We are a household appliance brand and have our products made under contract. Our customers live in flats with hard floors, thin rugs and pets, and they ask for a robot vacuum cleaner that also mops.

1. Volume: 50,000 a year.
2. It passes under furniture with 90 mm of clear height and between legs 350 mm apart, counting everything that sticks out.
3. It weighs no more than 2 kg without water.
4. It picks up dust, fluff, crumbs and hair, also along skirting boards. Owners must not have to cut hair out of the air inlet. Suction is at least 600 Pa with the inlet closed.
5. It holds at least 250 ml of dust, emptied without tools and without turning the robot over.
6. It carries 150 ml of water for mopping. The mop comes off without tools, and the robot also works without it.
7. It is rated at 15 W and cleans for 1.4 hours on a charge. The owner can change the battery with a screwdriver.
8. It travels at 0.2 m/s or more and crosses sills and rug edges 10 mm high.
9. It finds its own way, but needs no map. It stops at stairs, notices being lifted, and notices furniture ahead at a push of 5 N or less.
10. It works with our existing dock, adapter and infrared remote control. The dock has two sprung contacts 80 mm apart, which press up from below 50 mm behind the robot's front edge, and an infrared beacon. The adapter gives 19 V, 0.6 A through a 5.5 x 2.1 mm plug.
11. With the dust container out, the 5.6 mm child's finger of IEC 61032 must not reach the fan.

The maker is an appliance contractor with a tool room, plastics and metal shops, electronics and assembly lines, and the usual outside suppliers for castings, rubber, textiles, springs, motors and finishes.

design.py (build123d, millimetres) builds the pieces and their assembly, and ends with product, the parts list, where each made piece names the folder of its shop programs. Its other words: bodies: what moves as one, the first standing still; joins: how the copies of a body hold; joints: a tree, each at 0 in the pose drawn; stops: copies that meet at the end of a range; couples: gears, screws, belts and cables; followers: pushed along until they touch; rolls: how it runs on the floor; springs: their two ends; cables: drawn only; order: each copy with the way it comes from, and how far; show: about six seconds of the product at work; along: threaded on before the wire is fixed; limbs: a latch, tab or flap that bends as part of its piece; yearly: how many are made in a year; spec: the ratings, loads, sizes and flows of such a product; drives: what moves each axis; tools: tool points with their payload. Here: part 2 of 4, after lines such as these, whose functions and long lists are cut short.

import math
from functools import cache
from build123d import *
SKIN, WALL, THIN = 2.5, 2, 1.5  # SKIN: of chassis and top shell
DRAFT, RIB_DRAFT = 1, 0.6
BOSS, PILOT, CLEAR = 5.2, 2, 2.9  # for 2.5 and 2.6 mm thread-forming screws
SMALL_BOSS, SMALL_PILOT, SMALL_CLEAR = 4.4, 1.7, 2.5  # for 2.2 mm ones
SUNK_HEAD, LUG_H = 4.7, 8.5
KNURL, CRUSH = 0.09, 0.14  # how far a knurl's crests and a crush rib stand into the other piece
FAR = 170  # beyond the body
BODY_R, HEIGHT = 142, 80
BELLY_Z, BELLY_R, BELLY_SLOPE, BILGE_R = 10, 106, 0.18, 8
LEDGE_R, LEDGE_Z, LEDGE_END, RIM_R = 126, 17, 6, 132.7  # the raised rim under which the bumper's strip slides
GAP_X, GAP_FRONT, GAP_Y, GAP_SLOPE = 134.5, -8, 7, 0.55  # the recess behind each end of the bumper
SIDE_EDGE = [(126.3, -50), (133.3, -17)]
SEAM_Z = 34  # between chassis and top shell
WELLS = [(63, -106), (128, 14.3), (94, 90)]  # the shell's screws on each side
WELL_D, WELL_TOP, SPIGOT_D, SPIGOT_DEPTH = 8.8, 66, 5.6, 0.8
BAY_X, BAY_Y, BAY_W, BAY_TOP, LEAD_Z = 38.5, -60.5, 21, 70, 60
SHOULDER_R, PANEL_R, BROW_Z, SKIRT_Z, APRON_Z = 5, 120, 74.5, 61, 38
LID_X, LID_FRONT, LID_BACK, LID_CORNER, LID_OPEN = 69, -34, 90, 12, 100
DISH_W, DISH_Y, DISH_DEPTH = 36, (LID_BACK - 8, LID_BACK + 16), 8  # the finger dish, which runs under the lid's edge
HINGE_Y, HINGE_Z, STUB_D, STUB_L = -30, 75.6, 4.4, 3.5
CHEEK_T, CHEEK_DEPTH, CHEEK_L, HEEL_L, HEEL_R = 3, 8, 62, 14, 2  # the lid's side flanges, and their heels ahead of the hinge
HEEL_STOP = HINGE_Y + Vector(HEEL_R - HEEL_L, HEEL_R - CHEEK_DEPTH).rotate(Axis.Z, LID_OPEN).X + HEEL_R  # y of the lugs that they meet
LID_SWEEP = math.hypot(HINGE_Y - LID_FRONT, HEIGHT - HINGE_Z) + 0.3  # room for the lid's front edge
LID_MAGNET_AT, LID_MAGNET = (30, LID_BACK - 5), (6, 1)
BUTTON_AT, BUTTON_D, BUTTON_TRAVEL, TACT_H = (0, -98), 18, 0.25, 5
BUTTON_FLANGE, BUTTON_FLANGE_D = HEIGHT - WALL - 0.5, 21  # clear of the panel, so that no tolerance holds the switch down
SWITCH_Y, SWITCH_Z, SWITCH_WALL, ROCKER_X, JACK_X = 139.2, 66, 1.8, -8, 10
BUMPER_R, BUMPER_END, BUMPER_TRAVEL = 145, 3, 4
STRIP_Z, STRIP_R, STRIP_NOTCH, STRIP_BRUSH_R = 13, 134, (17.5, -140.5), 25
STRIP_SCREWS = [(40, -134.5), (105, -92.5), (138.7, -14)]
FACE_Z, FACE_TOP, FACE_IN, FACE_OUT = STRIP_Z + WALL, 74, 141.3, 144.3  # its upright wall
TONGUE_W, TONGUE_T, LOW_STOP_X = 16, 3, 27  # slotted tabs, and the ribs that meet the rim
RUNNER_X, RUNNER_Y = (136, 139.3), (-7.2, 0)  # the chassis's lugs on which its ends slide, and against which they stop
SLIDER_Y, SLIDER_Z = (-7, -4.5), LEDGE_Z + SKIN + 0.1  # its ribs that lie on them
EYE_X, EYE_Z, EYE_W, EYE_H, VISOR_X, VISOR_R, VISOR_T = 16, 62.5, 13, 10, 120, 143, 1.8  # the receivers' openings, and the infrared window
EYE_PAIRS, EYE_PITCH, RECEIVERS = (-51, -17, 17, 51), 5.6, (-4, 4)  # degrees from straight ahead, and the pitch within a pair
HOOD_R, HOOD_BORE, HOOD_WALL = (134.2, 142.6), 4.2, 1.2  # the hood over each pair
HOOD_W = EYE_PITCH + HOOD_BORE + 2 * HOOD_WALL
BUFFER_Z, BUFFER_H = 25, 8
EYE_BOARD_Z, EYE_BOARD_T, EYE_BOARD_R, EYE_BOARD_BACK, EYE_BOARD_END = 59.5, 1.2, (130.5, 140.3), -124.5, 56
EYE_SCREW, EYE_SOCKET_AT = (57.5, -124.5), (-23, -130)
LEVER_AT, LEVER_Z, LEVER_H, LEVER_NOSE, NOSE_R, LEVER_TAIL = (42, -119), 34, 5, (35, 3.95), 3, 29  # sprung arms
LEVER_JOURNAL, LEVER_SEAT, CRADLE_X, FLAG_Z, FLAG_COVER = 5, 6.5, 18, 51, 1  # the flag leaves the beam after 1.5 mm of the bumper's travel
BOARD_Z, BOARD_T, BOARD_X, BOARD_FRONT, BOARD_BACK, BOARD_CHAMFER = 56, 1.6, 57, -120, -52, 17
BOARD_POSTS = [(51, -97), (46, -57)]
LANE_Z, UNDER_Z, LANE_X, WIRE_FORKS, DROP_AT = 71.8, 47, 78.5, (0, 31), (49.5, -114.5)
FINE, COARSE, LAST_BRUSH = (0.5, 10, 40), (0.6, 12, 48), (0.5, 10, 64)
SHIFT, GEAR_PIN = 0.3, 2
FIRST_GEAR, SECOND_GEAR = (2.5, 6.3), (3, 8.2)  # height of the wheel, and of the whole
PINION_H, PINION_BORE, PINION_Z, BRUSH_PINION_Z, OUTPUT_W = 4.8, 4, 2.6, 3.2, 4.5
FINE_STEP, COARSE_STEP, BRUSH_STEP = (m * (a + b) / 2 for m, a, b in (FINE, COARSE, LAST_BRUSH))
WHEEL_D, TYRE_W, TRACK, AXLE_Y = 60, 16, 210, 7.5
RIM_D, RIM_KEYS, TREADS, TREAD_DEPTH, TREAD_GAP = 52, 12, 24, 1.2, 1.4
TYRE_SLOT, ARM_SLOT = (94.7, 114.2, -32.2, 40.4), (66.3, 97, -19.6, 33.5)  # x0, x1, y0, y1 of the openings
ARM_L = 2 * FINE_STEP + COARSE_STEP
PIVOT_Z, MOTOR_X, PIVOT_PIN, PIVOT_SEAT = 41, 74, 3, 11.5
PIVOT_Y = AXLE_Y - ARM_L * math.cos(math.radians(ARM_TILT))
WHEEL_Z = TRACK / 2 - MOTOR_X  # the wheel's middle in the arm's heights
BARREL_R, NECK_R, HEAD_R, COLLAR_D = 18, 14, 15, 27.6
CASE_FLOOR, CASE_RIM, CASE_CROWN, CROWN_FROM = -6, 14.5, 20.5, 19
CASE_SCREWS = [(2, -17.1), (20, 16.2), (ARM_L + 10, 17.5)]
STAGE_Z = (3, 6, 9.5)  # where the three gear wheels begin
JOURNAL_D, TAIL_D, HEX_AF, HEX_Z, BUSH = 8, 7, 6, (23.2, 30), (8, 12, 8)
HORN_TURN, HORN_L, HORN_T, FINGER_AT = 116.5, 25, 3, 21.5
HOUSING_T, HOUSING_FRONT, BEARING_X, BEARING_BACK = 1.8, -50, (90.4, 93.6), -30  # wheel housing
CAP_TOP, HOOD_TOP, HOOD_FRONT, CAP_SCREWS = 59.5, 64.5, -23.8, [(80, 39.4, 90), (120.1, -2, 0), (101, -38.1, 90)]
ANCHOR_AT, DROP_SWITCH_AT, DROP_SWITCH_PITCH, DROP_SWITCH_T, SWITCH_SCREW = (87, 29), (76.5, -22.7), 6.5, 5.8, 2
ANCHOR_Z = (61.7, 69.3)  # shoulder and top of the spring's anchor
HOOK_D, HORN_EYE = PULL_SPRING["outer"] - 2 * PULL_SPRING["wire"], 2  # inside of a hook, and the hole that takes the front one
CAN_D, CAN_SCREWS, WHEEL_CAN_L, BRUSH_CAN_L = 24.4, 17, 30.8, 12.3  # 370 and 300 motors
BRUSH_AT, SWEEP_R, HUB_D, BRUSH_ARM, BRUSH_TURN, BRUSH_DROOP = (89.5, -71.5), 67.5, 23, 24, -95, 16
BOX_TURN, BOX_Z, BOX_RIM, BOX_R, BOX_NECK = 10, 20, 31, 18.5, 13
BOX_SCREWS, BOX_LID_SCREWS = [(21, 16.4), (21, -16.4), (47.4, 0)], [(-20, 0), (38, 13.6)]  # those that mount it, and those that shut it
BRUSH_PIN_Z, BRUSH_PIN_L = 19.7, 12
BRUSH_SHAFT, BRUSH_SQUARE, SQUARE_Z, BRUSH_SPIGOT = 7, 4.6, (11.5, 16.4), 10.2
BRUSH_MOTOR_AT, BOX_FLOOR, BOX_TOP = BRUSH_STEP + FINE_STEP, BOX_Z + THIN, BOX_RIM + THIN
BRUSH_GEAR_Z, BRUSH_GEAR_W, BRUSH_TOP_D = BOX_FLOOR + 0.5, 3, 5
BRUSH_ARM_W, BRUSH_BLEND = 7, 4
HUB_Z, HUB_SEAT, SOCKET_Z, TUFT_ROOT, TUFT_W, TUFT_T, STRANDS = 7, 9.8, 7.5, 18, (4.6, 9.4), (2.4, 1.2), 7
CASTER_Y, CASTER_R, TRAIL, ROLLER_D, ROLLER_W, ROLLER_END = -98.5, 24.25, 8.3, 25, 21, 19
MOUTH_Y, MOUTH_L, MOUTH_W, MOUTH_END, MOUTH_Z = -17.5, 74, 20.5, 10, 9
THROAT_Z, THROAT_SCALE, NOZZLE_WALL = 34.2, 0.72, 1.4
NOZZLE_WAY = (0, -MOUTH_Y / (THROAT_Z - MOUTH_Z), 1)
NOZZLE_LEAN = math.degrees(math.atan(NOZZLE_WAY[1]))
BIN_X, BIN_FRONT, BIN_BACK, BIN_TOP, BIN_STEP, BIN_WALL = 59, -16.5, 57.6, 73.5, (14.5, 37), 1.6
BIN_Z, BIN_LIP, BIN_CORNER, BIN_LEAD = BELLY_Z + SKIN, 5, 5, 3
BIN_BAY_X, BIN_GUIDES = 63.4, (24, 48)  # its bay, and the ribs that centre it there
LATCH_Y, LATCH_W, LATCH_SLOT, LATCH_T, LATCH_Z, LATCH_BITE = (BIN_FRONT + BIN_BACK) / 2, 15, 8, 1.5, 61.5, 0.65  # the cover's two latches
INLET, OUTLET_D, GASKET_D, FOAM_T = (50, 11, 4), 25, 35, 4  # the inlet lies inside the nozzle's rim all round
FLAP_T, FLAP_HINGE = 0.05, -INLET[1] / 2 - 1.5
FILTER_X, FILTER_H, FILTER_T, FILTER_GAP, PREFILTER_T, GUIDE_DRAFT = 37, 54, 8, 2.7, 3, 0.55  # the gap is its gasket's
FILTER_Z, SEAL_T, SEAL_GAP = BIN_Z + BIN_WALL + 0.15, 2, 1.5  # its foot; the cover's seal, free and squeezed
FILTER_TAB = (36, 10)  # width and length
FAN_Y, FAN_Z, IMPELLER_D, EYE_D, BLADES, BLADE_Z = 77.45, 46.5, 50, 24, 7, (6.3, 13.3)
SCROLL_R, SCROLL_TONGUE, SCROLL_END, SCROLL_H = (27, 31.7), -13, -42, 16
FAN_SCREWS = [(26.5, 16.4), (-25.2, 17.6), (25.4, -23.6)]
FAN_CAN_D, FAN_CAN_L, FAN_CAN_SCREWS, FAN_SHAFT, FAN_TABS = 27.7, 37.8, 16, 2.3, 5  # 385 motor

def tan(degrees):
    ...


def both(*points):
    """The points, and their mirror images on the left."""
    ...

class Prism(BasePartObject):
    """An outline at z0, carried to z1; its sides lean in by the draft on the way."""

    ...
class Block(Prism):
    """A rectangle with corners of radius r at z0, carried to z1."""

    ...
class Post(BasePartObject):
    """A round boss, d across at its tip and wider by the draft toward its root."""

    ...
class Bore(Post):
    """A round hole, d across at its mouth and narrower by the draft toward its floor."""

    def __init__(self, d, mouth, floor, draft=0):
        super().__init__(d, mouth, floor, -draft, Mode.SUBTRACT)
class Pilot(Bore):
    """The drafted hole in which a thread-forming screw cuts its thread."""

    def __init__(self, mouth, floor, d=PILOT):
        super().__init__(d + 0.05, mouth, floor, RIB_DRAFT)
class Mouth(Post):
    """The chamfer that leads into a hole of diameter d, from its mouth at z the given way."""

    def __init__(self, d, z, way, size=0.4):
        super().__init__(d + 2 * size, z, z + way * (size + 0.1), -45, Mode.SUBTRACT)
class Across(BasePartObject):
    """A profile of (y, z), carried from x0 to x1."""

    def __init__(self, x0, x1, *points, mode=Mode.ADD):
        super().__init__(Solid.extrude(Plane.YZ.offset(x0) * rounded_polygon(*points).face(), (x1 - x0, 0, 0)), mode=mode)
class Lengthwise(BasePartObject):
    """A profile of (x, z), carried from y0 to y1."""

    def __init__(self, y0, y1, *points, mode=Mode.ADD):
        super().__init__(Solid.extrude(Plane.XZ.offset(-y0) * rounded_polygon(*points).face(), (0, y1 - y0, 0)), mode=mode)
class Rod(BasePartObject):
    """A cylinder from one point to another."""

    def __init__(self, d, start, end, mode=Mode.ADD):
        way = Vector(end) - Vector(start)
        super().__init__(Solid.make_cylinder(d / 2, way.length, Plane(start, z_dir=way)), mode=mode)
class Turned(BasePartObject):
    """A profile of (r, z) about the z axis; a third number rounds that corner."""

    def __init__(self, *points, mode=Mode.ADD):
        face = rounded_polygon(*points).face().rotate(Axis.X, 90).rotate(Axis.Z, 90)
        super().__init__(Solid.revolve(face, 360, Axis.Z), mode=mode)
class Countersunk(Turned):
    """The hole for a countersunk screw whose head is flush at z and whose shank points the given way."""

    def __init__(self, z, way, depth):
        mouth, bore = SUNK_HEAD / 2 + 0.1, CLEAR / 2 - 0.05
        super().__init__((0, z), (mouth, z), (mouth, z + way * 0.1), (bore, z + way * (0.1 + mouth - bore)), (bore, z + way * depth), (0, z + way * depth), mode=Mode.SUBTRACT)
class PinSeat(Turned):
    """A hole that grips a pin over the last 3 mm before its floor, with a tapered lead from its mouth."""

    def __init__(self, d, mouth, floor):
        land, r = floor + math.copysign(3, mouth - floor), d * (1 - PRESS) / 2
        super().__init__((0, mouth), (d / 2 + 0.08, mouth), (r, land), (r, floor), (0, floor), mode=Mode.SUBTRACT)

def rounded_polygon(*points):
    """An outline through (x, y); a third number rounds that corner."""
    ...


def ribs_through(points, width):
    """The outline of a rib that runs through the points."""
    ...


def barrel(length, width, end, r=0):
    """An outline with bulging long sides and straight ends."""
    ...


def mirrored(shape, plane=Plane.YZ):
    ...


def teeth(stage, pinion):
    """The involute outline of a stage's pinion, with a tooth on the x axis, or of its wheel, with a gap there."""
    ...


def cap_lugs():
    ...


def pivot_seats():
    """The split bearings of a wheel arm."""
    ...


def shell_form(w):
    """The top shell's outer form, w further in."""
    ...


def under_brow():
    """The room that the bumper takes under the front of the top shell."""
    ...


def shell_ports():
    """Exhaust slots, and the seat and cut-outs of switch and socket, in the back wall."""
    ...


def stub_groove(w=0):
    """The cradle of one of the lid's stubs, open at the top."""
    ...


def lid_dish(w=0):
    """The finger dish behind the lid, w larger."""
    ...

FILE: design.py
def make_top_shell():
    deck, under, post_tip = HEIGHT - WALL, HEIGHT - 1.5 * WALL, WELL_TOP - SPIGOT_DEPTH
    x, front, back = BIN_BAY_X, BIN_FRONT - 0.25, BIN_BACK + 0.7
    corner = GAP_X - 1.2
    with BuildPart() as inside:
        with Locations(*WELLS):
            Post(SPIGOT_D, post_tip, under + 2)
        chamfer(inside.edges().group_by(Axis.Z)[0], 0.5)
        with Locations(WELLS[0]):  # holds the bumper's tab down
            Block(-SPIGOT_D / 2 - 2.2, SPIGOT_D / 2 + 2.2, -0.7, 0.7, WELL_TOP + TONGUE_T + 0.3, deck - 0.2, -DRAFT)
        Prism(ribs_through([(corner, GAP_FRONT), (corner, GAP_Y + 0.9), (BODY_R - 2.1, GAP_Y + 0.9 + (BODY_R - 2.1 - corner) * GAP_SLOPE)], 1.3), SEAM_Z, under + 1.5, -RIB_DRAFT)
        Block(LID_X + 0.4, LID_X + STUB_L + 2, HINGE_Y - STUB_D, HINGE_Y + STUB_D, HINGE_Z - STUB_D + 0.5, under, -RIB_DRAFT)
        mirror(about=Plane.YZ)
        Block(-x - 1.3, x + 1.3, front - 1.3, back + 1.3, SKIRT_Z, under, -RIB_DRAFT, 7)  # skirt round the bin
        Block(8 - x, x - 8, front - 1.6, front, APRON_Z, under, -RIB_DRAFT)  # screens the wheel motors from the bin's bay
        Block(-34, 34, back - 1, back + 3, deck - SKIN, SKIRT_Z - 1, -DRAFT, mode=Mode.SUBTRACT)
        Block(-21, 21, SWITCH_Y - SWITCH_WALL + 0.1, SWITCH_Y + 0.4, SWITCH_Z - 9, under + 1, -RIB_DRAFT)
    with BuildPart() as pad:  # the flat behind switch and socket runs into the wall
        Block(-21, 21, SWITCH_Y, BODY_R, SWITCH_Z - 9, under + 1, -RIB_DRAFT)
        add(shell_form(WALL / 2), mode=Mode.INTERSECT)
    with BuildPart() as shell:
        add(shell_form(0))
        add([shell_form(SKIN), under_brow()], mode=Mode.SUBTRACT)
        add([inside.part, pad.part, lid_dish(WALL)])
        Block(-x, x, front, back, under + 1, APRON_Z - 1, -RIB_DRAFT, 5.7, Mode.SUBTRACT)
        Block(-LID_X - 0.4, LID_X + 0.4, HINGE_Y - LID_SWEEP, HINGE_Y + 0.5, deck - SKIN - 1, deck, mode=Mode.SUBTRACT)
        with Locations(*both((LID_X - CHEEK_T / 2, HINGE_Y))):  # slots for the lid's flanges
            Block(-CHEEK_T / 2 - 0.4, CHEEK_T / 2 + 0.4, -HEEL_L - 0.5, CHEEK_L + 1, deck - SKIN - 1, deck, mode=Mode.SUBTRACT)
        add([stub_groove(), mirrored(stub_groove()), shell_ports(), lid_dish()], mode=Mode.SUBTRACT)
        with Locations(*both(*WELLS)):
            Pilot(post_tip, deck - SKIN - 0.3)
        with Locations(BUTTON_AT):
            Bore(BUTTON_FLANGE_D + 0.4, deck, deck - SKIN)
            Mouth(BUTTON_FLANGE_D + 0.4, deck, -1)
        with Locations(*both(LID_MAGNET_AT)):
            Bore(LID_MAGNET[0] + 0.15, deck, deck - LID_MAGNET[1] - 0.05)
    return shell.part


def lid_outline(gap, front):
    x, back = LID_X + gap, LID_BACK + gap
    return rounded_polygon((-x, front), (x, front), (x, back, LID_CORNER + gap), (-x, back, LID_CORNER + gap))


def make_top_panel():
    with BuildPart() as panel:
        Post(2 * PANEL_R - 0.5, HEIGHT, HEIGHT - WALL, 0)
        chamfer(panel.edges().group_by(Axis.Z)[-1], 0.4)
        Prism(lid_outline(0.3, HINGE_Y - LID_SWEEP), HEIGHT, HEIGHT - WALL, mode=Mode.SUBTRACT)
        Block(-DISH_W / 2, DISH_W / 2, *DISH_Y, HEIGHT, HEIGHT - WALL, r=6, mode=Mode.SUBTRACT)
        with Locations(BUTTON_AT):
            Bore(BUTTON_D + 0.5, HEIGHT, HEIGHT - WALL)
    return panel.part


def make_lid():
    """Opened, it stands past centre with its heels on the lugs of the wheel caps. Shut, its ribs keep the bin on its gasket."""
    under, low, tip, heel_top = HEIGHT - WALL, HINGE_Z - CHEEK_DEPTH, HINGE_Y - HEEL_L, HINGE_Z - 0.4
    with BuildSketch(Plane.YZ.offset(LID_X)) as cheek:
        add(rounded_polygon((LID_FRONT, under), (LID_FRONT, heel_top), (tip, heel_top), (tip, low, HEEL_R), (HINGE_Y + 6, low), (HINGE_Y + CHEEK_L, under)))
    with BuildPart() as lid:
        extrude(cheek.sketch, -CHEEK_T)
        Block(LID_X - CHEEK_T, LID_X, -FAR, FAR, under, low, RIB_DRAFT, mode=Mode.INTERSECT)
        Rod(STUB_D, (LID_X - 1, HINGE_Y, HINGE_Z), (LID_X + STUB_L, HINGE_Y, HINGE_Z))
        Block(39.4, 40.6, -5, 35, BIN_TOP + BIN_WALL + 0.2, under, -RIB_DRAFT)
        mirror(about=Plane.YZ)
        Prism(lid_outline(0, LID_FRONT), under, HEIGHT)
        fillet(lid.edges().group_by(Axis.Z)[-1].sort_by(Axis.Y)[0], 1)
        with Locations(*both(LID_MAGNET_AT)):
            Bore(LID_MAGNET[0] + 0.15, under, under + LID_MAGNET[1] + 0.05)
    return lid.part


def make_button():
    """Cap, light guide and stem in one. It is dropped onto the switch through the deck, which guides its flange, and the panel keeps it in."""
    rim, r, top, flange, foot = BUTTON_FLANGE_D / 2, BUTTON_D / 2, HEIGHT - 0.2, BUTTON_FLANGE, BOARD_Z + BOARD_T + TACT_H
    with BuildPart() as button:
        Turned((0, top - THIN), (r - 1.5, top - THIN), (r - 1.4, flange - 1.2), (rim, flange - 1.2), (rim, flange), (r, flange), (r - 0.07, top, 0.6), (0, top))
        with PolarLocations(0, 2, angular_range=180):
            Block(-2, 2, -0.62, 0.62, foot, top - 1, -0.55)
    return button.part


# ---------------------------------------------------------------- bumper

def face_radii(z):
    """Inner and outer radius of the bumper's wall at a height."""
    lean = (z - FACE_Z) * tan(0.55)
    return FACE_IN + lean, FACE_OUT - lean


def eye_places():
    """Each pair's frame: on the board's top, with -y the way that it looks."""
    return [Location((0, 0, EYE_BOARD_Z), (0, 0, angle)) for angle in EYE_PAIRS]


def eye_openings():
    """The seat of the infrared window; behind it an opening for each receiver, and a port for the nose of each hood."""
    with BuildSketch(Plane.XZ.offset(60)) as seat:
        with Locations((0, EYE_Z)):
            RectangleRounded(2 * VISOR_X + 0.4, EYE_H + 4.4, 3.2)
    with BuildSketch(Plane.XZ.offset(60)) as ports:
        with Locations(*both((EYE_X - EYE_W / 2, EYE_Z))):
            RectangleRounded(EYE_W, EYE_H, 2)
        for angle in map(math.radians, EYE_PAIRS):
            with Locations((HOOD_R[1] * math.sin(angle), EYE_BOARD_Z + (HOOD_BORE + HOOD_WALL - EYE_BOARD_T) / 2)):
                Rectangle(HOOD_W * math.cos(angle) + 2.4 * abs(math.sin(angle)) + 0.6, HOOD_BORE + HOOD_WALL + EYE_BOARD_T + 0.4)
    with BuildPart() as cut:
        extrude(seat.sketch, FAR - 60)
        Bore(2 * VISOR_R, FACE_Z, FACE_TOP)
        extrude(ports.sketch, FAR - 60)
        Post(2 * FACE_IN - 0.1, FACE_Z, FACE_TOP, 0.55, Mode.SUBTRACT)
    return cut.part


def make_bumper():
    (top_in, top_out), (x, y) = face_radii(FACE_TOP), WELLS[0]
    x0, x1 = x - TONGUE_W / 2, x + TONGUE_W / 2
    with BuildPart() as tongue:  # a slotted tab, on a pilaster that leans the other way
        Block(x0, x1, -FAR, y, WELL_TOP, WELL_TOP + TONGUE_T)
        with Locations((x, y)):
            Post(TONGUE_W, WELL_TOP, WELL_TOP + TONGUE_T, 0)
        Post(2 * FACE_IN + 2, FACE_Z, FACE_TOP, 0, Mode.INTERSECT)
        with BuildPart():
            Turned((FACE_IN - 0.15, FACE_Z), (FACE_IN + 1, FACE_Z), (FACE_IN + 1, WELL_TOP), (FACE_IN - 0.65, WELL_TOP))
            Block(x0, x1, -FAR, 0, FACE_Z, FACE_TOP, mode=Mode.INTERSECT)
        with BuildSketch() as slot:
            with Locations((x, y - BUMPER_TRAVEL / 2)):
                SlotCenterToCenter(BUMPER_TRAVEL - 0.3, SPIGOT_D + 0.36, rotation=90)
        Prism(slot.sketch, WELL_TOP, WELL_TOP + TONGUE_T, mode=Mode.SUBTRACT)
        Prism(slot.sketch, WELL_TOP + TONGUE_T - 0.7, WELL_TOP + TONGUE_T, -45, Mode.SUBTRACT)
        with Locations(EYE_SCREW):
            Post(SMALL_BOSS, EYE_BOARD_Z, WELL_TOP)
            Pilot(EYE_BOARD_Z, WELL_TOP + TONGUE_T / 2, SMALL_PILOT)
    with BuildPart() as slider:  # carries the end on the chassis's lug
        Turned((FACE_IN - 0.1, FACE_Z), (FACE_IN + 1, FACE_Z), (FACE_IN + 1, SLIDER_Z + 3), (RUNNER_X[0], SLIDER_Z + 2), (RUNNER_X[0], SLIDER_Z), (FACE_IN - 0.15, SLIDER_Z))
        Block(0, FAR, *SLIDER_Y, FACE_Z, FACE_TOP, mode=Mode.INTERSECT)
    with BuildPart() as low_stop:  # takes a low knock straight to the chassis's rim
        reach = math.sqrt(RIM_R**2 - LOW_STOP_X**2) + BUMPER_TRAVEL
        Block(LOW_STOP_X, LOW_STOP_X + WALL, 2 - FACE_IN, -reach, FACE_Z, FACE_Z + 7.5, RIB_DRAFT)
    with BuildPart() as bumper:
        Turned((FACE_IN, FACE_Z), (FACE_OUT, FACE_Z), (top_out, FACE_TOP, 1), (top_in, FACE_TOP))
        Block(-FAR, FAR, -FAR, BUMPER_END, FACE_Z, FACE_TOP, RIB_DRAFT, mode=Mode.INTERSECT)
        for feature in (tongue.part, slider.part, low_stop.part):
            add([feature, mirrored(feature)])
        with Locations(*both(*STRIP_SCREWS)):
            Post(BOSS, FACE_Z + 7.5, FACE_Z)
            Post(PILOT - 0.05, FACE_Z, FACE_Z + 7.5, mode=Mode.SUBTRACT)
        add(eye_openings(), mode=Mode.SUBTRACT)
    return bumper.part


def make_bumper_strip():
    (x0, y0), (x1, y1), end = *SIDE_EDGE, GAP_X - 2.5
    stop, top = RUNNER_Y[1] + 0.03, LEDGE_Z + SKIN + 0.5
    with BuildSketch() as hollow:
        add(rounded_polygon((0, y0), (x0 + 3.2, y0), (x1 + 3.2, y1), (end, y1 + 0.5), (end, BUMPER_END - 5.5), (end + 4, BUMPER_END), (FAR, BUMPER_END), (FAR, FAR), (0, FAR)))
        with Locations(BRUSH_AT):
            Circle(STRIP_BRUSH_R)
        with Locations(STRIP_SCREWS[1]):
            Circle(BOSS / 2 + 0.8, mode=Mode.SUBTRACT)
        with BuildSketch():
            Circle(STRIP_R)
            split(bisect_by=Plane.XZ.offset(-y0))
        mirror(about=Plane.YZ)
        RectangleRounded(2 * STRIP_NOTCH[0], -2 * STRIP_NOTCH[1], 1.5)
    with BuildPart() as strip:
        Turned((0, STRIP_Z), (BUMPER_R, STRIP_Z, 1), (BUMPER_R, FACE_Z), (0, FACE_Z))
        Prism(hollow.sketch, STRIP_Z, FACE_Z, mode=Mode.SUBTRACT)
        for side in (1, -1):  # the low front stops, which stand behind the chassis's lugs and keep the springs from tipping the bumper
            Across(side * (RUNNER_X[0] + 0.3), side * RUNNER_X[1], (stop, FACE_Z), (stop, top - 1.5), (stop + 1.2, top), (BUMPER_END - 0.3, top), (BUMPER_END - 0.2, FACE_Z))
        with Locations(*both(*STRIP_SCREWS)):
            Countersunk(STRIP_Z, 1, WALL)
    return strip.part


def make_dock_window():
    x, y = STRIP_NOTCH
    with BuildPart() as window:
        Prism(rounded_polygon((0.05 - x, y + 0.05, 1.5), (x - 0.05, y + 0.05, 1.5), (x - 0.05, y + 6), (0.05 - x, y + 6)), STRIP_Z + 0.4, FACE_Z)
    return window.part


def make_visor():
    """The tinted window of the obstacle sensors and receivers."""
    with BuildSketch(Plane.XZ.offset(60)) as outline:
        with Locations((0, EYE_Z)):
            RectangleRounded(2 * VISOR_X, EYE_H + 4, 3)
    with BuildPart() as visor:
        Turned((VISOR_R, FACE_Z), (VISOR_R + VISOR_T, FACE_Z), (VISOR_R + VISOR_T, FACE_TOP), (VISOR_R, FACE_TOP))
        extrude(outline.sketch, FAR - 60, mode=Mode.INTERSECT)
    return visor.part


def make_buffer():
    """The rubber band that meets the furniture."""
    top = BUFFER_Z + BUFFER_H
    with BuildPart() as buffer:
        Turned((face_radii(BUFFER_Z)[1], BUFFER_Z), (BUMPER_R + 0.3, BUFFER_Z, 0.5), (BUMPER_R + 0.3, top, 0.5), (face_radii(top)[1], top))
        split(bisect_by=Plane.XZ.offset(5))
    return buffer.part


def make_bumper_board():
    inner, outer = EYE_BOARD_R
    with BuildSketch() as hollow:
        Circle(inner)
        split(bisect_by=Plane.XZ.offset(-EYE_BOARD_BACK), keep=Keep.BOTTOM)
        with Locations(*both((WELLS[0][0], WELLS[0][1] - BUMPER_TRAVEL))):  # room for the chassis's front posts
            Circle(6)
    with BuildSketch() as outline:
        Circle(outer)
        add(hollow.sketch, mode=Mode.SUBTRACT)
        add(rounded_polygon((0, 0), *both((FAR * tan(EYE_BOARD_END), -FAR))), mode=Mode.INTERSECT)
        with Locations(*both(EYE_SCREW)):
            Circle(SMALL_CLEAR / 2, mode=Mode.SUBTRACT)
    with BuildPart() as board:
        extrude(outline.sketch, EYE_BOARD_T)
    return board.part


def make_eye_hood():
    """Opaque; it screens a pair's receiver from its emitter right up to the window, and its toe finds the board's edge."""
    (back, nose), x, top = HOOD_R, HOOD_W / 2, HOOD_BORE + HOOD_WALL
    with BuildPart() as hood:
        Block(-x, x, -nose, -back, top, 0, RIB_DRAFT)
        with Locations(*both((EYE_PITCH / 2, 0))):
            Block(-HOOD_BORE / 2, HOOD_BORE / 2, -nose - 1, 1 - back, HOOD_BORE, -1, -RIB_DRAFT, mode=Mode.SUBTRACT)
        Block(-0.6, 0.6, 0.1 - nose, -EYE_BOARD_R[1] - 0.1, 0, -EYE_BOARD_T)
    return hood.part


def make_right_bumper_arm():
    """Its nose lies on the bumper's wall, a spring presses its tail, and its flag shades a light barrier until the bumper is pushed."""
    seat = CASTER_Y - LEVER_AT[1]
    with BuildPart() as arm:
        Prism(ribs_through([(0, LEVER_TAIL + 1.5), (0, 0), (22, 0), LEVER_NOSE], 3), 0, LEVER_H)
        Post(LEVER_JOURNAL + 3.6, 0, LEVER_H, 0)
        with Locations(LEVER_NOSE):
            Post(2 * NOSE_R, 0, LEVER_H, 0)
            Bore(NOSE_R - 0.5, 0, LEVER_H)
        Block(-LEVER_SEAT, 0, seat - 1.5, seat + 1.5, 0, LEVER_H)
        Block(-LEVER_SEAT, 1.5 - LEVER_SEAT, seat - 3, seat + 3, 0, LEVER_H)
        Rod(3.4, (-LEVER_SEAT, seat, LEVER_H / 2), (-LEVER_SEAT - 3, seat, LEVER_H / 2))
        Block(-1.5, FLAG_COVER, LEVER_TAIL - 1, LEVER_TAIL + 1, LEVER_H, FLAG_Z - LEVER_Z, RIB_DRAFT)
        Bore(LEVER_JOURNAL + 0.25, 0, LEVER_H)
    return arm.part


def make_left_bumper_arm():
    return mirrored(make_right_bumper_arm())


def make_main_board():
    x, wing, notch = BOARD_X, BAY_X + WALL + 1, BAY_Y - BAY_W / 2 - WALL - 1
    half = [(wing, notch, 1), (wing, BOARD_BACK), (x, BOARD_BACK), (x, BOARD_FRONT + BOARD_CHAMFER), (x - BOARD_CHAMFER, BOARD_FRONT)]
    with BuildPart() as board:
        Prism(rounded_polygon(*half, *[(-p[0], *p[1:]) for p in half[::-1]]), 0, BOARD_T)
        with Locations(*both(*BOARD_POSTS)):
            Bore(SMALL_CLEAR, 0, BOARD_T)
    return board.part


# ---------------------------------------------------------------- gears

def make_pinion():
    with BuildPart() as pinion:
        Prism(teeth(FINE, True), 0, PINION_H)
        Bore(GEAR_PIN - 0.03, 0, PINION_BORE)  # the knurl of the motor's shaft bites into it, and its floor stops the press
        Mouth(GEAR_PIN - 0.03, 0, 1, 0.3)
    return pinion.part


def stepped_gear(stage, heights):
    wheel, whole = heights
    with BuildPart() as gear:
        Prism(teeth(FINE, False), 0, wheel)
        Prism(teeth(stage, True), wheel, whole)
        Turned((4.6, wheel - 1), (7.8, wheel - 1), (7.8, wheel), (4.6, wheel), mode=Mode.SUBTRACT)
        Bore(GEAR_PIN + 0.12, 0, whole)
        Mouth(GEAR_PIN + 0.12, 0, 1)
    return gear.part


def make_first_gear():
    return stepped_gear(FINE, FIRST_GEAR)


def make_second_gear():
    return stepped_gear(COARSE, SECOND_GEAR)


def make_output_gear():
    """Gear and axle in one, in the arm's heights: a tail in the case, a journal in the bush, and a hexagon for the wheel."""
    z, tail, (shoulder, end) = STAGE_Z[2], CASE_FLOOR + 3, HEX_Z
    with BuildSketch() as hexagon:
        RegularPolygon(HEX_AF / 2, 6, major_radius=False)
    with BuildPart() as gear:
        Prism(teeth(COARSE, False), z, z + OUTPUT_W)
        Turned((5.2, z + 2), (11.6, z + 2), (11.7, z + OUTPUT_W), (5.1, z + OUTPUT_W), mode=Mode.SUBTRACT)
        Turned((0, tail), (TAIL_D / 2 - 0.5, tail), (TAIL_D / 2 - 0.13, tail + 0.4), (TAIL_D / 2, z), (0, z))
        Post(JOURNAL_D - 0.4, shoulder, z + OUTPUT_W)  # 7.79 at its root: it stays free in the bush when damp has swollen it by 2.5 %
        Prism(hexagon.sketch, shoulder, end, RIB_DRAFT)
        Bore(4, tail, shoulder - 3, RIB_DRAFT)
        Pilot(end, shoulder - 1.5)
    return gear.part


# ---------------------------------------------------------------- wheel arms

def case_outline(w):
    with BuildSketch() as outline:
        Circle(HEAD_R - w)
        Rectangle(ARM_L, 2 * (NECK_R - w), align=(Align.MIN, Align.CENTER))
        with Locations((ARM_L, 0)):
            Circle(BARREL_R - w)
    return outline.sketch


def case_lugs():
    with BuildSketch() as lugs:
        with Locations(*CASE_SCREWS):
            Circle(3.1)
    return lugs.sketch


def crown_outline(w):
    """The part of the cover that stands out over the output gear."""
    with BuildSketch() as outline:
        add(case_outline(w))
        split(bisect_by=Plane.YZ.offset(CROWN_FROM + w))
    return outline.sketch


def case_room(w):
    """The inside of the gearcase behind a wall of w."""
    with BuildPart() as room:
        Prism(case_outline(w), CASE_RIM, CASE_FLOOR + w, RIB_DRAFT)
        Post(CAN_D + 0.4 + 2 * w, WALL * w / THIN, CASE_FLOOR, DRAFT, Mode.SUBTRACT)
        Block(-HEAD_R, 8, -HEAD_R, HEAD_R, WALL * w / THIN, CASE_FLOOR, -RIB_DRAFT, mode=Mode.SUBTRACT)
    return room.part


@cache
def make_right_gearcase():
    collar, horn = ARM_SLOT[0] - 0.3 - MOTOR_X, CASE_RIM - HORN_T
    with BuildSketch() as lever:
        add(rounded_polygon((HEAD_R - 1.2, -3.6), (HORN_L, -2.8), (HORN_L, 2.8), (HEAD_R - 1.2, 3.6)))
        with Locations((HORN_L, 0)):
            Circle(2.8)
            Circle(HORN_EYE / 2, mode=Mode.SUBTRACT)
    with BuildPart() as case:
        Prism(case_outline(0), CASE_RIM, CASE_FLOOR, RIB_DRAFT)
        Post(2 * HEAD_R - 0.7, collar, CASE_FLOOR + 1, DRAFT)
        Post(COLLAR_D, collar - 3, collar, DRAFT)
        Prism(case_lugs(), CASE_RIM, CASE_RIM - LUG_H, RIB_DRAFT)
        with Locations(Rot(0, 0, HORN_TURN)):  # the spring's eye, and a finger for the switch
            Prism(lever.sketch, horn, CASE_RIM)
            with Locations((FINGER_AT, 0)):
                Post(2.9, horn - 7, horn)
        add(case_room(THIN), mode=Mode.SUBTRACT)
        with Locations((FINE_STEP, 0)):
            Post(4.6, STAGE_Z[0] - 0.2, CASE_FLOOR + 1)
            Bore(GEAR_PIN + 0.05, STAGE_Z[0], 1)
        Post(CAN_D + 0.1, 0, collar - 3, DRAFT, Mode.SUBTRACT)
        Bore(6.1, 0, WALL)  # centres the 370 motor
        with Locations((0, CAN_SCREWS / 2), (0, -CAN_SCREWS / 2)):
            Bore(3.3, 0, WALL)
        with Locations((2 * FINE_STEP, 0)):
            Post(3.8, STAGE_Z[1] - 0.2, CASE_FLOOR + 1)
            PinSeat(GEAR_PIN, STAGE_Z[1], -1)
        with Locations((ARM_L, 0)):
            Post(TAIL_D + 3, STAGE_Z[2] - 0.2, CASE_FLOOR + 1)
            Bore(TAIL_D + 0.25, STAGE_Z[2], CASE_FLOOR + THIN, RIB_DRAFT)
        with Locations(*CASE_SCREWS):
            Pilot(CASE_RIM, CASE_RIM - LUG_H + 1.2)
    return case.part


def make_left_gearcase():
    return mirrored(make_right_gearcase(), Plane.XZ)


@cache
def make_right_gear_cover():
    outside, bush_top = CASE_RIM + THIN, STAGE_Z[2] + OUTPUT_W + 0.3 + BUSH[2]
    with BuildPart() as cover:
        Prism(case_outline(0), CASE_RIM, outside)
        Prism(case_lugs(), CASE_RIM, outside)
        with BuildPart():  # the lip that laps the joint
            Prism(case_outline(THIN + 0.15), CASE_RIM, CASE_RIM - 1)
            Prism(case_outline(THIN + 1.15), CASE_RIM, CASE_RIM - 1, mode=Mode.SUBTRACT)
        Prism(crown_outline(0.1), outside, CASE_CROWN, DRAFT)
        Prism(crown_outline(THIN + 1.2), CASE_RIM, CASE_CROWN - THIN, DRAFT, Mode.SUBTRACT)
        Post(PIVOT_PIN + 3.6, PIVOT_SEAT - 1.2, CASE_RIM + 1, DRAFT)
        PinSeat(PIVOT_PIN, outside, PIVOT_SEAT)
        with Locations((FINE_STEP, 0)):
            Post(4.6, STAGE_Z[0] + FIRST_GEAR[1] + 0.2, CASE_RIM + 1)
            PinSeat(GEAR_PIN, STAGE_Z[2], 13.3)
        with Locations((2 * FINE_STEP, 0)):
            Post(4.6, STAGE_Z[1] + SECOND_GEAR[1] + 0.2, CASE_CROWN - 1, DRAFT)
            Bore(GEAR_PIN + 0.25, CASE_RIM - 1, CASE_CROWN - 1.2, DRAFT)
        with Locations((ARM_L, 0)):  # seat of the bush; its outer lip runs inside the hub
            Post(BUSH[1] + 3.2, bush_top - BUSH[2], CASE_CROWN - 1, DRAFT)
            Post(BUSH[1] + 3, bush_top + 1.5, CASE_CROWN - 1, DRAFT)
            Bore(BUSH[1] + 0.45, CASE_RIM - 1, bush_top, DRAFT)
            with PolarLocations(0, 6):  # crush ribs
                Block(BUSH[1] / 2 - CRUSH, BUSH[1] / 2 + 0.5, -0.5, 0.5, bush_top, CASE_RIM + 0.5, RIB_DRAFT)
            Bore(JOURNAL_D + 2.6, bush_top, bush_top + 2)
        with Locations(*CASE_SCREWS):
            Countersunk(outside, -1, THIN)
            Post(SUNK_HEAD + 0.3, outside, CASE_CROWN, DRAFT, Mode.SUBTRACT)
    return cover.part


def make_left_gear_cover():
    return mirrored(make_right_gear_cover(), Plane.XZ)


@cache
def make_wheel_hub():
    r, half, (shoulder, end) = RIM_D / 2, TYRE_W / 2, (z - WHEEL_Z for z in HEX_Z)
    with BuildSketch() as hexagon:
        RegularPolygon(HEX_AF / 2 + 0.05, 6, major_radius=False)
    with BuildPart() as hub:
        Turned((0, shoulder), (4.9, shoulder), (5.1, half - 2.5), (r - 1.8, half - 2.5), (r - 1.6, -half), (r + 1.2, -half), (r + 1.2, 1.2 - half), (r + 0.08, 1.2 - half), (r - 0.08, half - 0.5), (r - 0.6, half),
               (r - 2.5, half), (r - 3.5, half - 0.7), (3.4, half - 0.7), (3.2, end + 1.6), (0, end + 1.6))
        with PolarLocations(0, 6):
            Block(4.6, r - 1.2, -0.5, 0.5, 3 - half, half - 2, -RIB_DRAFT)
        with PolarLocations(0, RIM_KEYS, 15):  # keys for the tyre
            Block(r - 0.6, r + 0.9, -0.7, 0.7, 1.2 - half, half - 2, RIB_DRAFT)
        Prism(hexagon.sketch, shoulder, end, RIB_DRAFT, Mode.SUBTRACT)
        Bore(CLEAR, end - 1, half)
    return hub.part


def make_tyre():
    """Moulded over the hub, with two staggered rows of grooves that bite on a sill's edge."""
    r, seat, half = WHEEL_D / 2, RIM_D / 2 - 0.6, TYRE_W / 2
    with BuildPart() as tyre:
        Turned((seat, -half), (r - 0.1, -half, 1), (r, 0), (r - 0.1, half, 1), (seat, half))
        add(make_wheel_hub(), mode=Mode.SUBTRACT)
        for row in (1, -1):
            with PolarLocations(0, TREADS, row * 90 / TREADS):
                Block(r - TREAD_DEPTH, r + 1, -TREAD_GAP / 2, TREAD_GAP / 2, row * 0.5, row * half, mode=Mode.SUBTRACT)
    return tyre.part

def cap_form(w):
    """A wheel cap's outer form, w further in: a box over the arm and a hood over the tyre."""
    t, inner_x, back = HOUSING_T - w, ARM_SLOT[0] - 0.7, ARM_SLOT[3] + 0.7
    x0, x1, y0, y1 = (v + s * (0.7 + t) for v, s in zip(TYRE_SLOT, (-1, 1, -1, 1)))
    with BuildPart() as hood:
        Block(x0, x1, HOOD_FRONT - 0.7 - t, y1, PIVOT_Z, HOOD_TOP - w, RIB_DRAFT)
        fillet(hood.edges().group_by(Axis.Z)[-1].filter_by(Axis.X), 19 - w)
    with BuildPart() as form:
        Block(inner_x - t, BEARING_X[1] - w * (BEARING_X[1] - BEARING_X[0]) / HOUSING_T, HOUSING_FRONT - t, back + t, PIVOT_Z, CAP_TOP - w, RIB_DRAFT)
        add(hood.part)
        if w:  # the opening between the two
            Block(BEARING_X[0] - 1, x0 + 1, HOOD_FRONT + 2.2 - t, back + t - 0.1, PIVOT_Z, CAP_TOP - 5 - w, RIB_DRAFT)
        else:  # the flat ahead of the tyre
            Block(BEARING_X[0], x1, y0, HOOD_FRONT - 1, PIVOT_Z, PIVOT_Z + HOUSING_T, RIB_DRAFT)
    return form.part


@cache
def make_right_wheel_cap():
    sx, sy = DROP_SWITCH_AT
    with BuildPart() as cap:
        add(cap_form(0))
        Prism(cap_lugs(), PIVOT_Z, PIVOT_Z + WALL)
        add([cap_form(HOUSING_T), pivot_seats()], mode=Mode.SUBTRACT)
        Block(MOTOR_X + 6, BEARING_X[0] + 0.5, AXLE_Y - 0.7, AXLE_Y + 0.7, WHEEL_D / 2 + BARREL_R, CAP_TOP - 1, -RIB_DRAFT)  # the arm's upper stop
        Block(MOTOR_X + 3, BEARING_X[0] - 0.5, PIVOT_Y - 10.5, PIVOT_Y + 8.2, CAP_TOP - HOUSING_T - 0.5, CAP_TOP, r=1, mode=Mode.SUBTRACT)
        with Locations(ANCHOR_AT):
            Post(HOOK_D + 1.2, ANCHOR_Z[0], CAP_TOP - 1)
            Post(BOSS, ANCHOR_Z[1], ANCHOR_Z[0])  # the spring's hook drops over it, and the screw's washer keeps it on
            Pilot(ANCHOR_Z[1], CAP_TOP - HOUSING_T - 0.1)
        with Locations((sx - DROP_SWITCH_PITCH / 2, sy), (sx + DROP_SWITCH_PITCH / 2, sy)):
            Post(SMALL_BOSS, CAP_TOP - 4.8, CAP_TOP - 1)
            Bore(0.8 * SWITCH_SCREW, CAP_TOP, CAP_TOP - 4.8)
        Block(LID_X - CHEEK_T, LID_X, HEEL_STOP + 0.03, HEEL_STOP + 9, HINGE_Z - CHEEK_DEPTH - 1, CAP_TOP - 1, -RIB_DRAFT)  # stop of the open lid
        with Locations(*[(LANE_X, y) for y in WIRE_FORKS]):  # they grip the wires, and the deck closes them
            Block(-3, 3, -0.7, 0.7, HEIGHT - WALL - SKIN - 0.7, CAP_TOP - 1, -RIB_DRAFT)
            Block(-1.35, 1.35, -2, 2, LANE_Z - 0.7, HEIGHT, -RIB_DRAFT, mode=Mode.SUBTRACT)
        with Locations(*[p[:2] for p in CAP_SCREWS]):
            Bore(CLEAR, PIVOT_Z, PIVOT_Z + WALL)
    return cap.part


def make_left_wheel_cap():
    return mirrored(make_right_wheel_cap())


# ---------------------------------------------------------------- side brushes

def box_outline(w):
    with BuildSketch() as outline:
        Circle(BOX_R - w)
        with Locations((BRUSH_MOTOR_AT / 2, 0)):
            SlotCenterToCenter(BRUSH_MOTOR_AT, 2 * (BOX_NECK - w))
    return outline.sketch


def box_lugs():
    with BuildSketch() as lugs:
        for x, y in BOX_LID_SCREWS:
            inward = math.degrees(math.atan2(-y, min(max(x, 0), BRUSH_MOTOR_AT) - x))
            with Locations(Location((x, y, 0), (0, 0, inward))):
                Circle(SMALL_BOSS / 2 + 0.1)
                Rectangle(3.5, SMALL_BOSS + 0.2, align=(Align.MIN, Align.CENTER))
    return lugs.sketch


def box_flange():
    with BuildSketch() as flange:
        add(box_outline(0))
        for x, y in BOX_SCREWS:
            with Locations((x, y - math.copysign(2, y)) if y else (x - 2, 0)):
                SlotCenterToCenter(4, BOSS + 1, rotation=90 if y else 0)
        add(box_lugs())
        with Locations(*BOX_SCREWS):
            Circle(CLEAR / 2, mode=Mode.SUBTRACT)
    return flange.sketch


def make_brush_case():
    with BuildPart() as case:
        Prism(box_outline(0), BOX_RIM - THIN, BOX_Z, DRAFT)
        Prism(box_flange(), BOX_RIM - THIN, BOX_RIM)
        Prism(box_lugs(), BOX_RIM - THIN, BOX_RIM - 6.8, RIB_DRAFT)
        with Locations(*BOX_LID_SCREWS):
            Pilot(BOX_RIM, BOX_RIM - 5.7, SMALL_PILOT)
        Prism(box_outline(THIN - 0.1), BOX_RIM, BOX_FLOOR, RIB_DRAFT, Mode.SUBTRACT)
        Post(BRUSH_SPIGOT, BOX_Z - 3, BOX_Z)
        chamfer(case.edges().group_by(Axis.Z)[0], 0.4)
        Bore(BRUSH_SHAFT + 0.16, BOX_FLOOR, BOX_Z - 3, RIB_DRAFT)
        Mouth(BRUSH_SHAFT + 0.16, BOX_FLOOR, -1)
        with Locations((BRUSH_STEP, 0)):
            Bore(GEAR_PIN + 0.05, BOX_FLOOR, BOX_Z)
            Mouth(GEAR_PIN + 0.05, BOX_FLOOR, -1, 0.5)
    return case.part


def make_brush_cover():
    """The gears are set on it in full view, and the case is then put over them."""
    bearing = BRUSH_GEAR_Z + BRUSH_GEAR_W + 0.3
    with BuildPart() as cover:
        Prism(box_flange(), BOX_RIM, BOX_TOP)
        with BuildPart():
            Prism(box_outline(THIN + 0.05), BOX_RIM, BOX_RIM - 1)
            Prism(box_outline(THIN + 0.95), BOX_RIM, BOX_RIM - 1, mode=Mode.SUBTRACT)
        Post(BRUSH_TOP_D + 2.8, bearing, BOX_RIM)
        Bore(BRUSH_TOP_D + 0.16, bearing, BOX_RIM, RIB_DRAFT)
        Mouth(BRUSH_TOP_D + 0.16, bearing, 1)
        with Locations(*BOX_LID_SCREWS):
            Bore(SMALL_CLEAR, BOX_RIM, BOX_TOP)
        with Locations((BRUSH_STEP, 0)):
            Post(4.6, BOX_FLOOR + FIRST_GEAR[1] + 0.4, BOX_RIM, 0)
            PinSeat(GEAR_PIN, BOX_FLOOR + FIRST_GEAR[1] + 0.4, BRUSH_PIN_Z + BRUSH_PIN_L)
        with Locations((BRUSH_MOTOR_AT, 0)):  # face of the 300 motor
            Bore(6.1, BOX_RIM, BOX_TOP)
            with Locations((0, CAN_SCREWS / 2), (0, -CAN_SCREWS / 2)):
                Bore(2.2, BOX_RIM, BOX_TOP)
                Bore(4.5, BOX_RIM - 1, BOX_RIM)
    return cover.part


def make_brush_gear():
    top, (end, shoulder), half = BRUSH_GEAR_Z + BRUSH_GEAR_W, SQUARE_Z, BRUSH_SQUARE / 2
    with BuildPart() as gear:
        Prism(teeth(LAST_BRUSH, False), BRUSH_GEAR_Z, top)
        Turned((4.6, top - 1.3), (13.4, top - 1.3), (13.4, top), (4.6, top), mode=Mode.SUBTRACT)
        Post(BRUSH_TOP_D - 0.1, BOX_RIM - 0.6, top)
        chamfer(gear.edges().group_by(Axis.Z)[-1], 0.3)
        Post(BRUSH_SHAFT + 3, BOX_FLOOR + 0.1, BRUSH_GEAR_Z, 0)
        Post(BRUSH_SHAFT - 0.1, shoulder, BRUSH_GEAR_Z)
        Block(-half, half, -half, half, shoulder, end, RIB_DRAFT, 0.4)
        Bore(2.6, BOX_RIM - 0.6, shoulder + 3.7, RIB_DRAFT)
        Bore(SMALL_PILOT, end, shoulder + 2.2)
    return gear.part


def droop(r):
    """Height of a brush arm's middle at a radius. The socket aims the bristles 5 mm under the floor, which bends them up."""
    aimed = lambda at: SOCKET_Z - (at - BRUSH_ARM) * tan(BRUSH_DROOP)
    return aimed(r) + (TUFT_T[1] / 2 - aimed(SWEEP_R)) * (max(r - BRUSH_ARM, 0) / (SWEEP_R - BRUSH_ARM)) ** 2


@cache
def make_tuft():
    """A bundle of bristles as it lies on the floor, pointing along x."""
    (root_w, tip_w), (root_t, tip_t), clamp = TUFT_W, TUFT_T, BRUSH_ARM + 0.5
    with BuildSketch(Plane.XZ) as side:
        stations = (TUFT_ROOT, root_t), (BRUSH_ARM, root_t), ((BRUSH_ARM + SWEEP_R) / 2, (root_t + tip_t) / 2), (SWEEP_R, tip_t)
        lower, upper = ([(r, droop(r) + s * t / 2) for r, t in stations] for s in (-1, 1))
        with BuildLine():
            Polyline(lower[1], lower[0], upper[0], upper[1])
            ThreePointArc(*upper[1:])
            Line(upper[3], lower[3])
            ThreePointArc(*lower[1:])
        make_face()
    with BuildSketch() as plan:
        add(rounded_polygon((TUFT_ROOT, -root_w / 2), (clamp, -root_w / 2), (clamp + 2, -root_w / 2 - 0.8), (SWEEP_R, -tip_w / 2), (SWEEP_R, tip_w / 2), (clamp + 2, root_w / 2 + 0.8), (clamp, root_w / 2), (TUFT_ROOT, root_w / 2)))
        for k in range(1, STRANDS):
            across = k / STRANDS - 0.5
            add(rounded_polygon((clamp + 4, across * (root_w + 1.8)), (SWEEP_R, across * tip_w - 0.2), (SWEEP_R, across * tip_w + 0.2)), mode=Mode.SUBTRACT)
    with BuildPart() as tuft:
        extrude(side.sketch, tip_w, both=True)
        extrude(plan.sketch, BELLY_Z + 2, mode=Mode.INTERSECT)
    return tuft.part


def make_brush_hub():
    r, (end, top), half = HUB_D / 2, SQUARE_Z, BRUSH_SQUARE / 2 + 0.03
    with BuildSketch(Plane.XZ) as side:
        add(rounded_polygon(*[(x, droop(x) + s * 2.1) for x, s in ((r - 2, -1), (BRUSH_ARM, -1), (BRUSH_ARM, 1), (r - 2, 1))]))
    with BuildPart() as arm:
        extrude(side.sketch, BRUSH_ARM_W / 2, both=True)
        fillet(arm.edges().sort_by(SortBy.LENGTH)[-4:], 1)
        add(make_tuft(), mode=Mode.SUBTRACT)
    with BuildSketch() as root:
        Circle(r - 0.3)
        Rectangle(TUFT_ROOT - 1, BRUSH_ARM_W - 0.4, align=(Align.MIN, Align.CENTER))
        fillet(root.vertices().filter_by_position(Axis.X, r - 2, r - 0.4), BRUSH_BLEND)
    with BuildPart() as blend:  # of an arm into the hub
        Lengthwise(-r, r, *[(x, droop(x) + s * 1.4) for x, s in ((r - 3.5, -1), (TUFT_ROOT, -1), (TUFT_ROOT, 1), (r - 3.5, 1))])
        Prism(root.sketch, HUB_Z, top, mode=Mode.INTERSECT)
        Bore(2 * r - 3.6, HUB_Z, top)
    with BuildPart() as hub:
        Turned((0, HUB_Z), (r, HUB_Z, 3), (r - 0.2, top), (r - 2.2, top), (r - 2.4, HUB_SEAT + 2.5), (5, HUB_SEAT + 2.5), (4.8, top), (0, top))
        with PolarLocations(0, 3):
            add([arm.part, blend.part])
        Block(-half, half, -half, half, top, end, RIB_DRAFT, 0.3, Mode.SUBTRACT)
        Bore(SMALL_BOSS + 0.3, HUB_Z, HUB_SEAT)
        Bore(SMALL_CLEAR, HUB_SEAT, end)
    return hub.part



def mouth_outline(w):
    return barrel(MOUTH_L - 2 * w, MOUTH_W - 2.4 * w, MOUTH_END - 2 * w, 3.8 - w)


def nozzle_form(w, z0, z1):
    """The duct from the mouth back and up to the bin, w further in, between two heights."""
    outline, part = mouth_outline(w), lambda z: (z - MOUTH_Z) / (THROAT_Z - MOUTH_Z)
    with BuildPart() as form:
        loft([outline.face().scale(1 + (THROAT_SCALE - 1) * part(z), about=(0, 0, 0)).moved(Pos(0, MOUTH_Y * (1 - part(z)), z)) for z in (z0, z1)], ruled=True)
    return form.part


def make_nozzle():
    floor = BELLY_Z + SKIN
    with BuildPart() as nozzle:
        add(nozzle_form(0, MOUTH_Z, THROAT_Z))
        lip = [mouth_outline(w).face().moved(Pos(0, MOUTH_Y + (z - MOUTH_Z) * NOZZLE_WAY[1], z)) for w, z in ((-0.05, MOUTH_Z), (-0.15, floor))]
        loft(lip, ruled=True)  # it passes through the floor
        with BuildSketch(Plane.XY.offset(floor)):  # the flange by which it is welded to the floor
            with Locations((0, MOUTH_Y + 2)):
                RectangleRounded(MOUTH_L + 8, MOUTH_W + 10, 6)
        extrude(amount=THIN / math.cos(math.radians(NOZZLE_LEAN)), dir=NOZZLE_WAY)
        add(nozzle_form(NOZZLE_WALL, MOUTH_Z - 1, THROAT_Z + 1), mode=Mode.SUBTRACT)
    return nozzle.part


def bin_block(w, z0, z1, draft=0, mode=Mode.ADD):
    """The bin's outline at its rim, w further in."""
    return Block(w - BIN_X, BIN_X - w, BIN_FRONT + w, BIN_BACK - w, z0, z1, draft, max(BIN_CORNER - w, 0.6), mode)


def bin_form(w):
    with BuildPart() as form:
        bin_block(w, BIN_TOP, BIN_Z + w, DRAFT)
        Block(-FAR, FAR, -FAR, BIN_STEP[0] + w, BIN_STEP[1] + w, 0, -DRAFT, mode=Mode.SUBTRACT)  # the step over the nozzle
        Block(-FAR, FAR, -FAR, BIN_STEP[0], BIN_Z + BIN_LEAD + 0.4 + w * math.sqrt(2), 0, -45, mode=Mode.SUBTRACT)  # leads it past the ribs that back it
        split(bisect_by=Plane((0, BIN_BACK - BIN_LEAD, BIN_Z), z_dir=(0, -1, 1)).offset(w))  # and past the fan's gasket
    return form.part


def bin_outlet():
    return Rod(OUTLET_D, (0, BIN_BACK - 2.8, FAN_Z), (0, BIN_BACK + 1, FAN_Z), Mode.PRIVATE)


def filter_place():
    """The filter leans with the bin's back wall."""
    wall = BIN_BACK - BIN_WALL - (BIN_TOP - FILTER_Z) * tan(DRAFT)
    return Location((0, wall - FILTER_GAP, FILTER_Z), (90 - DRAFT, 0, 0)) * Pos(0, FILTER_H / 2)


def make_bin():
    x, foot = FILTER_X + 1.5, (filter_place() * Pos(0, -FILTER_H / 2, FILTER_T + PREFILTER_T)).position
    front = foot.Y - FILTER_H * tan(GUIDE_DRAFT) - 0.7
    with BuildPart() as guide:  # the filter's wedge runs behind these flanges, which press it onto the back wall
        Prism(ribs_through([(x - 5, front), (x, front), (x, BIN_BACK)], 1.4), foot.Z + FILTER_H, BIN_Z + 1, -GUIDE_DRAFT)
        mirror(about=Plane.YZ)
        add(bin_form(BIN_WALL / 2), mode=Mode.INTERSECT)
    with BuildPart() as dust_bin:
        add(bin_form(0))
        add(bin_form(BIN_WALL), mode=Mode.SUBTRACT)
        add(guide.part)
        with Locations((0, LATCH_Y)), PolarLocations(0, 2):  # the pads under which the cover's latches snap
            Block(BIN_X - 1, BIN_X + 0.25 + LATCH_BITE, 0.4 - LATCH_SLOT / 2, LATCH_SLOT / 2 - 0.4, LATCH_Z + 0.1, BIN_TOP, -RIB_DRAFT)
        Prism(barrel(*INLET, 1.5), BIN_STEP[1], BIN_STEP[1] + BIN_WALL, mode=Mode.SUBTRACT)
        add(bin_outlet(), mode=Mode.SUBTRACT)
    return dust_bin.part


def finger_dishes(w):
    with BuildPart() as dishes:
        with Locations((0, -1.5), (0, LATCH_Y)):
            Block(-22 - w, 22 + w, -8 - w, 8 + w, BIN_TOP + BIN_WALL, BIN_TOP - 8 - w, 3, 5 + w)
    return dishes.part


def latch_face():
    """The inner face of one of the cover's latches, from its root down to its flared end."""
    return [(BIN_X + 0.12, BIN_TOP), (BIN_X + 0.28, LATCH_Z - 3), (BIN_X + 2.2, LATCH_Z - 6.5)]


def make_bin_cover():
    """Two sprung loops latch it, so the bin is lifted by its finger dishes; the thumbs spread their ends to open it."""
    (root, knee, tip), top = latch_face(), BIN_TOP + BIN_WALL
    with BuildPart() as latch:
        Lengthwise(-LATCH_W, LATCH_W, (BIN_X - 1, top), (BIN_X - 1, BIN_TOP), root, knee, tip,
                   (tip[0] + 1.3, tip[1] + 1.3), (knee[0] + LATCH_T, knee[1] + 0.8), (root[0] + LATCH_T - 0.05, top, 1))
        Block(0, FAR, -LATCH_W / 2, LATCH_W / 2, top, tip[1], -RIB_DRAFT, mode=Mode.INTERSECT)
        Block(BIN_X, FAR, -LATCH_SLOT / 2, LATCH_SLOT / 2, LATCH_Z, top, -0.55, mode=Mode.SUBTRACT)
    with BuildPart() as cover:
        bin_block(BIN_WALL + SEAL_GAP, BIN_TOP, BIN_TOP - BIN_LIP, RIB_DRAFT)
        bin_block(BIN_WALL + SEAL_GAP + 1.3, BIN_TOP, BIN_TOP - BIN_LIP, -RIB_DRAFT, Mode.SUBTRACT)
        bin_block(0, BIN_TOP, BIN_TOP + BIN_WALL)
        with Locations((0, LATCH_Y)), PolarLocations(0, 2):
            add(latch.part)
        add(finger_dishes(BIN_WALL))
        add(finger_dishes(0), mode=Mode.SUBTRACT)
    return cover.part


def make_bin_seal():
    """A sponge strip round the cover's lip. It is squeezed by a quarter against the bin's wall."""
    with BuildPart() as seal:
        bin_block(BIN_WALL + SEAL_GAP - SEAL_T, BIN_TOP - 0.6, BIN_TOP - 4.6, RIB_DRAFT)
        bin_block(BIN_WALL + SEAL_GAP, BIN_TOP, BIN_TOP - BIN_LIP, RIB_DRAFT, Mode.SUBTRACT)
    return seal.part


def make_flap():
    """Thin film, glued along its front edge: 50 Pa of suction lift it."""
    with BuildPart() as flap:
        Block(-INLET[0] / 2 - 2, INLET[0] / 2 + 2, FLAP_HINGE - 5, INLET[1] / 2 + 2, 0, FLAP_T, r=2)
    return flap.part


def make_filter_frame():
    """It lies flat here, its clean side down."""
    x, y, top, (wide, long) = FILTER_X, FILTER_H / 2, FILTER_T + 2 * PREFILTER_T, FILTER_TAB
    with BuildPart() as frame:
        Block(-x, x, -y, y, FILTER_T, top, RIB_DRAFT, 1)  # the rim round the prefilter is a wedge
        split(bisect_by=Plane((0, -y, FILTER_T + PREFILTER_T), z_dir=(0, tan(DRAFT + GUIDE_DRAFT), -1)))
        Block(-x, x, -y, y, FILTER_T, 0, RIB_DRAFT, 1)
        Block(THIN - x, x - THIN, THIN - y, y - THIN, top, 1.2, RIB_DRAFT, mode=Mode.SUBTRACT)
        Block(-wide / 2, wide / 2, y - THIN, y, FILTER_T, top + long - 1.5, RIB_DRAFT)  # the tab by which it is pulled out
        with GridLocations(wide - 6, 1, 2, 1):  # ribs that stiffen the tab
            Block(-0.7, 0.7, y - 1, y + 2, FILTER_T, top + long - 2, RIB_DRAFT)
        with GridLocations(x * 0.62, y * 0.9, 3, 2):
            Block(-x * 0.29, x * 0.29, -y * 0.42, y * 0.42, 0, 1.2, r=1.5, mode=Mode.SUBTRACT)
    return frame.part


def make_prefilter():
    """A millimetre wider than the frame's rim."""
    with BuildPart() as foam:
        Block(1 - FILTER_X, FILTER_X - 1, 1 - FILTER_H / 2, FILTER_H / 2 - 1, 0, PREFILTER_T, r=1)
    return foam.part


def make_filter_gasket():
    x, y = FILTER_X, FILTER_H / 2
    with BuildPart() as gasket:
        Block(-x, x, -y, y, 0, FOAM_T, r=2)
        Block(FOAM_T - x, x - FOAM_T, FOAM_T - y, y - FOAM_T, 0, FOAM_T, r=2, mode=Mode.SUBTRACT)
    return gasket.part


def make_inlet_gasket():
    x, y = INLET[0] / 2, INLET[1] / 2
    with BuildPart() as gasket:
        Block(-x - 7, x + 7, -y - 6, y + 6, 0, FOAM_T, r=8)
        Prism(barrel(*INLET, 1.5), 0, FOAM_T, mode=Mode.SUBTRACT)
    return gasket.part


def make_fan_gasket():
    with BuildPart() as gasket:
        Post(GASKET_D, 0, FOAM_T, 0)
        Bore(OUTLET_D, 0, FOAM_T)
    return gasket.part


def scroll_outline(w, end):
    """The volute's room, w larger: a spiral of two arcs that opens into the outlet at the bottom left."""
    (small, large), top = SCROLL_R, SCROLL_TONGUE + w
    tongue = (-math.sqrt((small + w) ** 2 - top**2), top)
    with BuildSketch() as outline:
        with BuildLine():
            ThreePointArc(tongue, (-small - w, 0), (0, small + w))
            ThreePointArc((0, small + w), ((small + large) / 2 + w, (small - large) / 2), (0, -large - w))
            Polyline((0, -large - w), (end, -large - w), (end, top), tongue)
        make_face()
    return outline.sketch


def fan_lugs():
    with BuildSketch() as lugs:
        with Locations(*FAN_SCREWS):
            Circle(3.1)
    return lugs.sketch


def make_fan_housing():
    with BuildPart() as housing:
        Prism(scroll_outline(THIN, SCROLL_END), SCROLL_H, 0, RIB_DRAFT)
        Prism(fan_lugs(), SCROLL_H, SCROLL_H - LUG_H, RIB_DRAFT)
        Prism(scroll_outline(0, SCROLL_END - 2), SCROLL_H, WALL, RIB_DRAFT, Mode.SUBTRACT)
        Bore(10.1, 0, WALL)  # face of the 385 motor
        with Locations((FAN_CAN_SCREWS / 2, 0), (-FAN_CAN_SCREWS / 2, 0)):
            Bore(2.8, 0, WALL)
        with Locations(*FAN_SCREWS):
            Pilot(SCROLL_H, SCROLL_H - LUG_H + 1.2)
    return housing.part
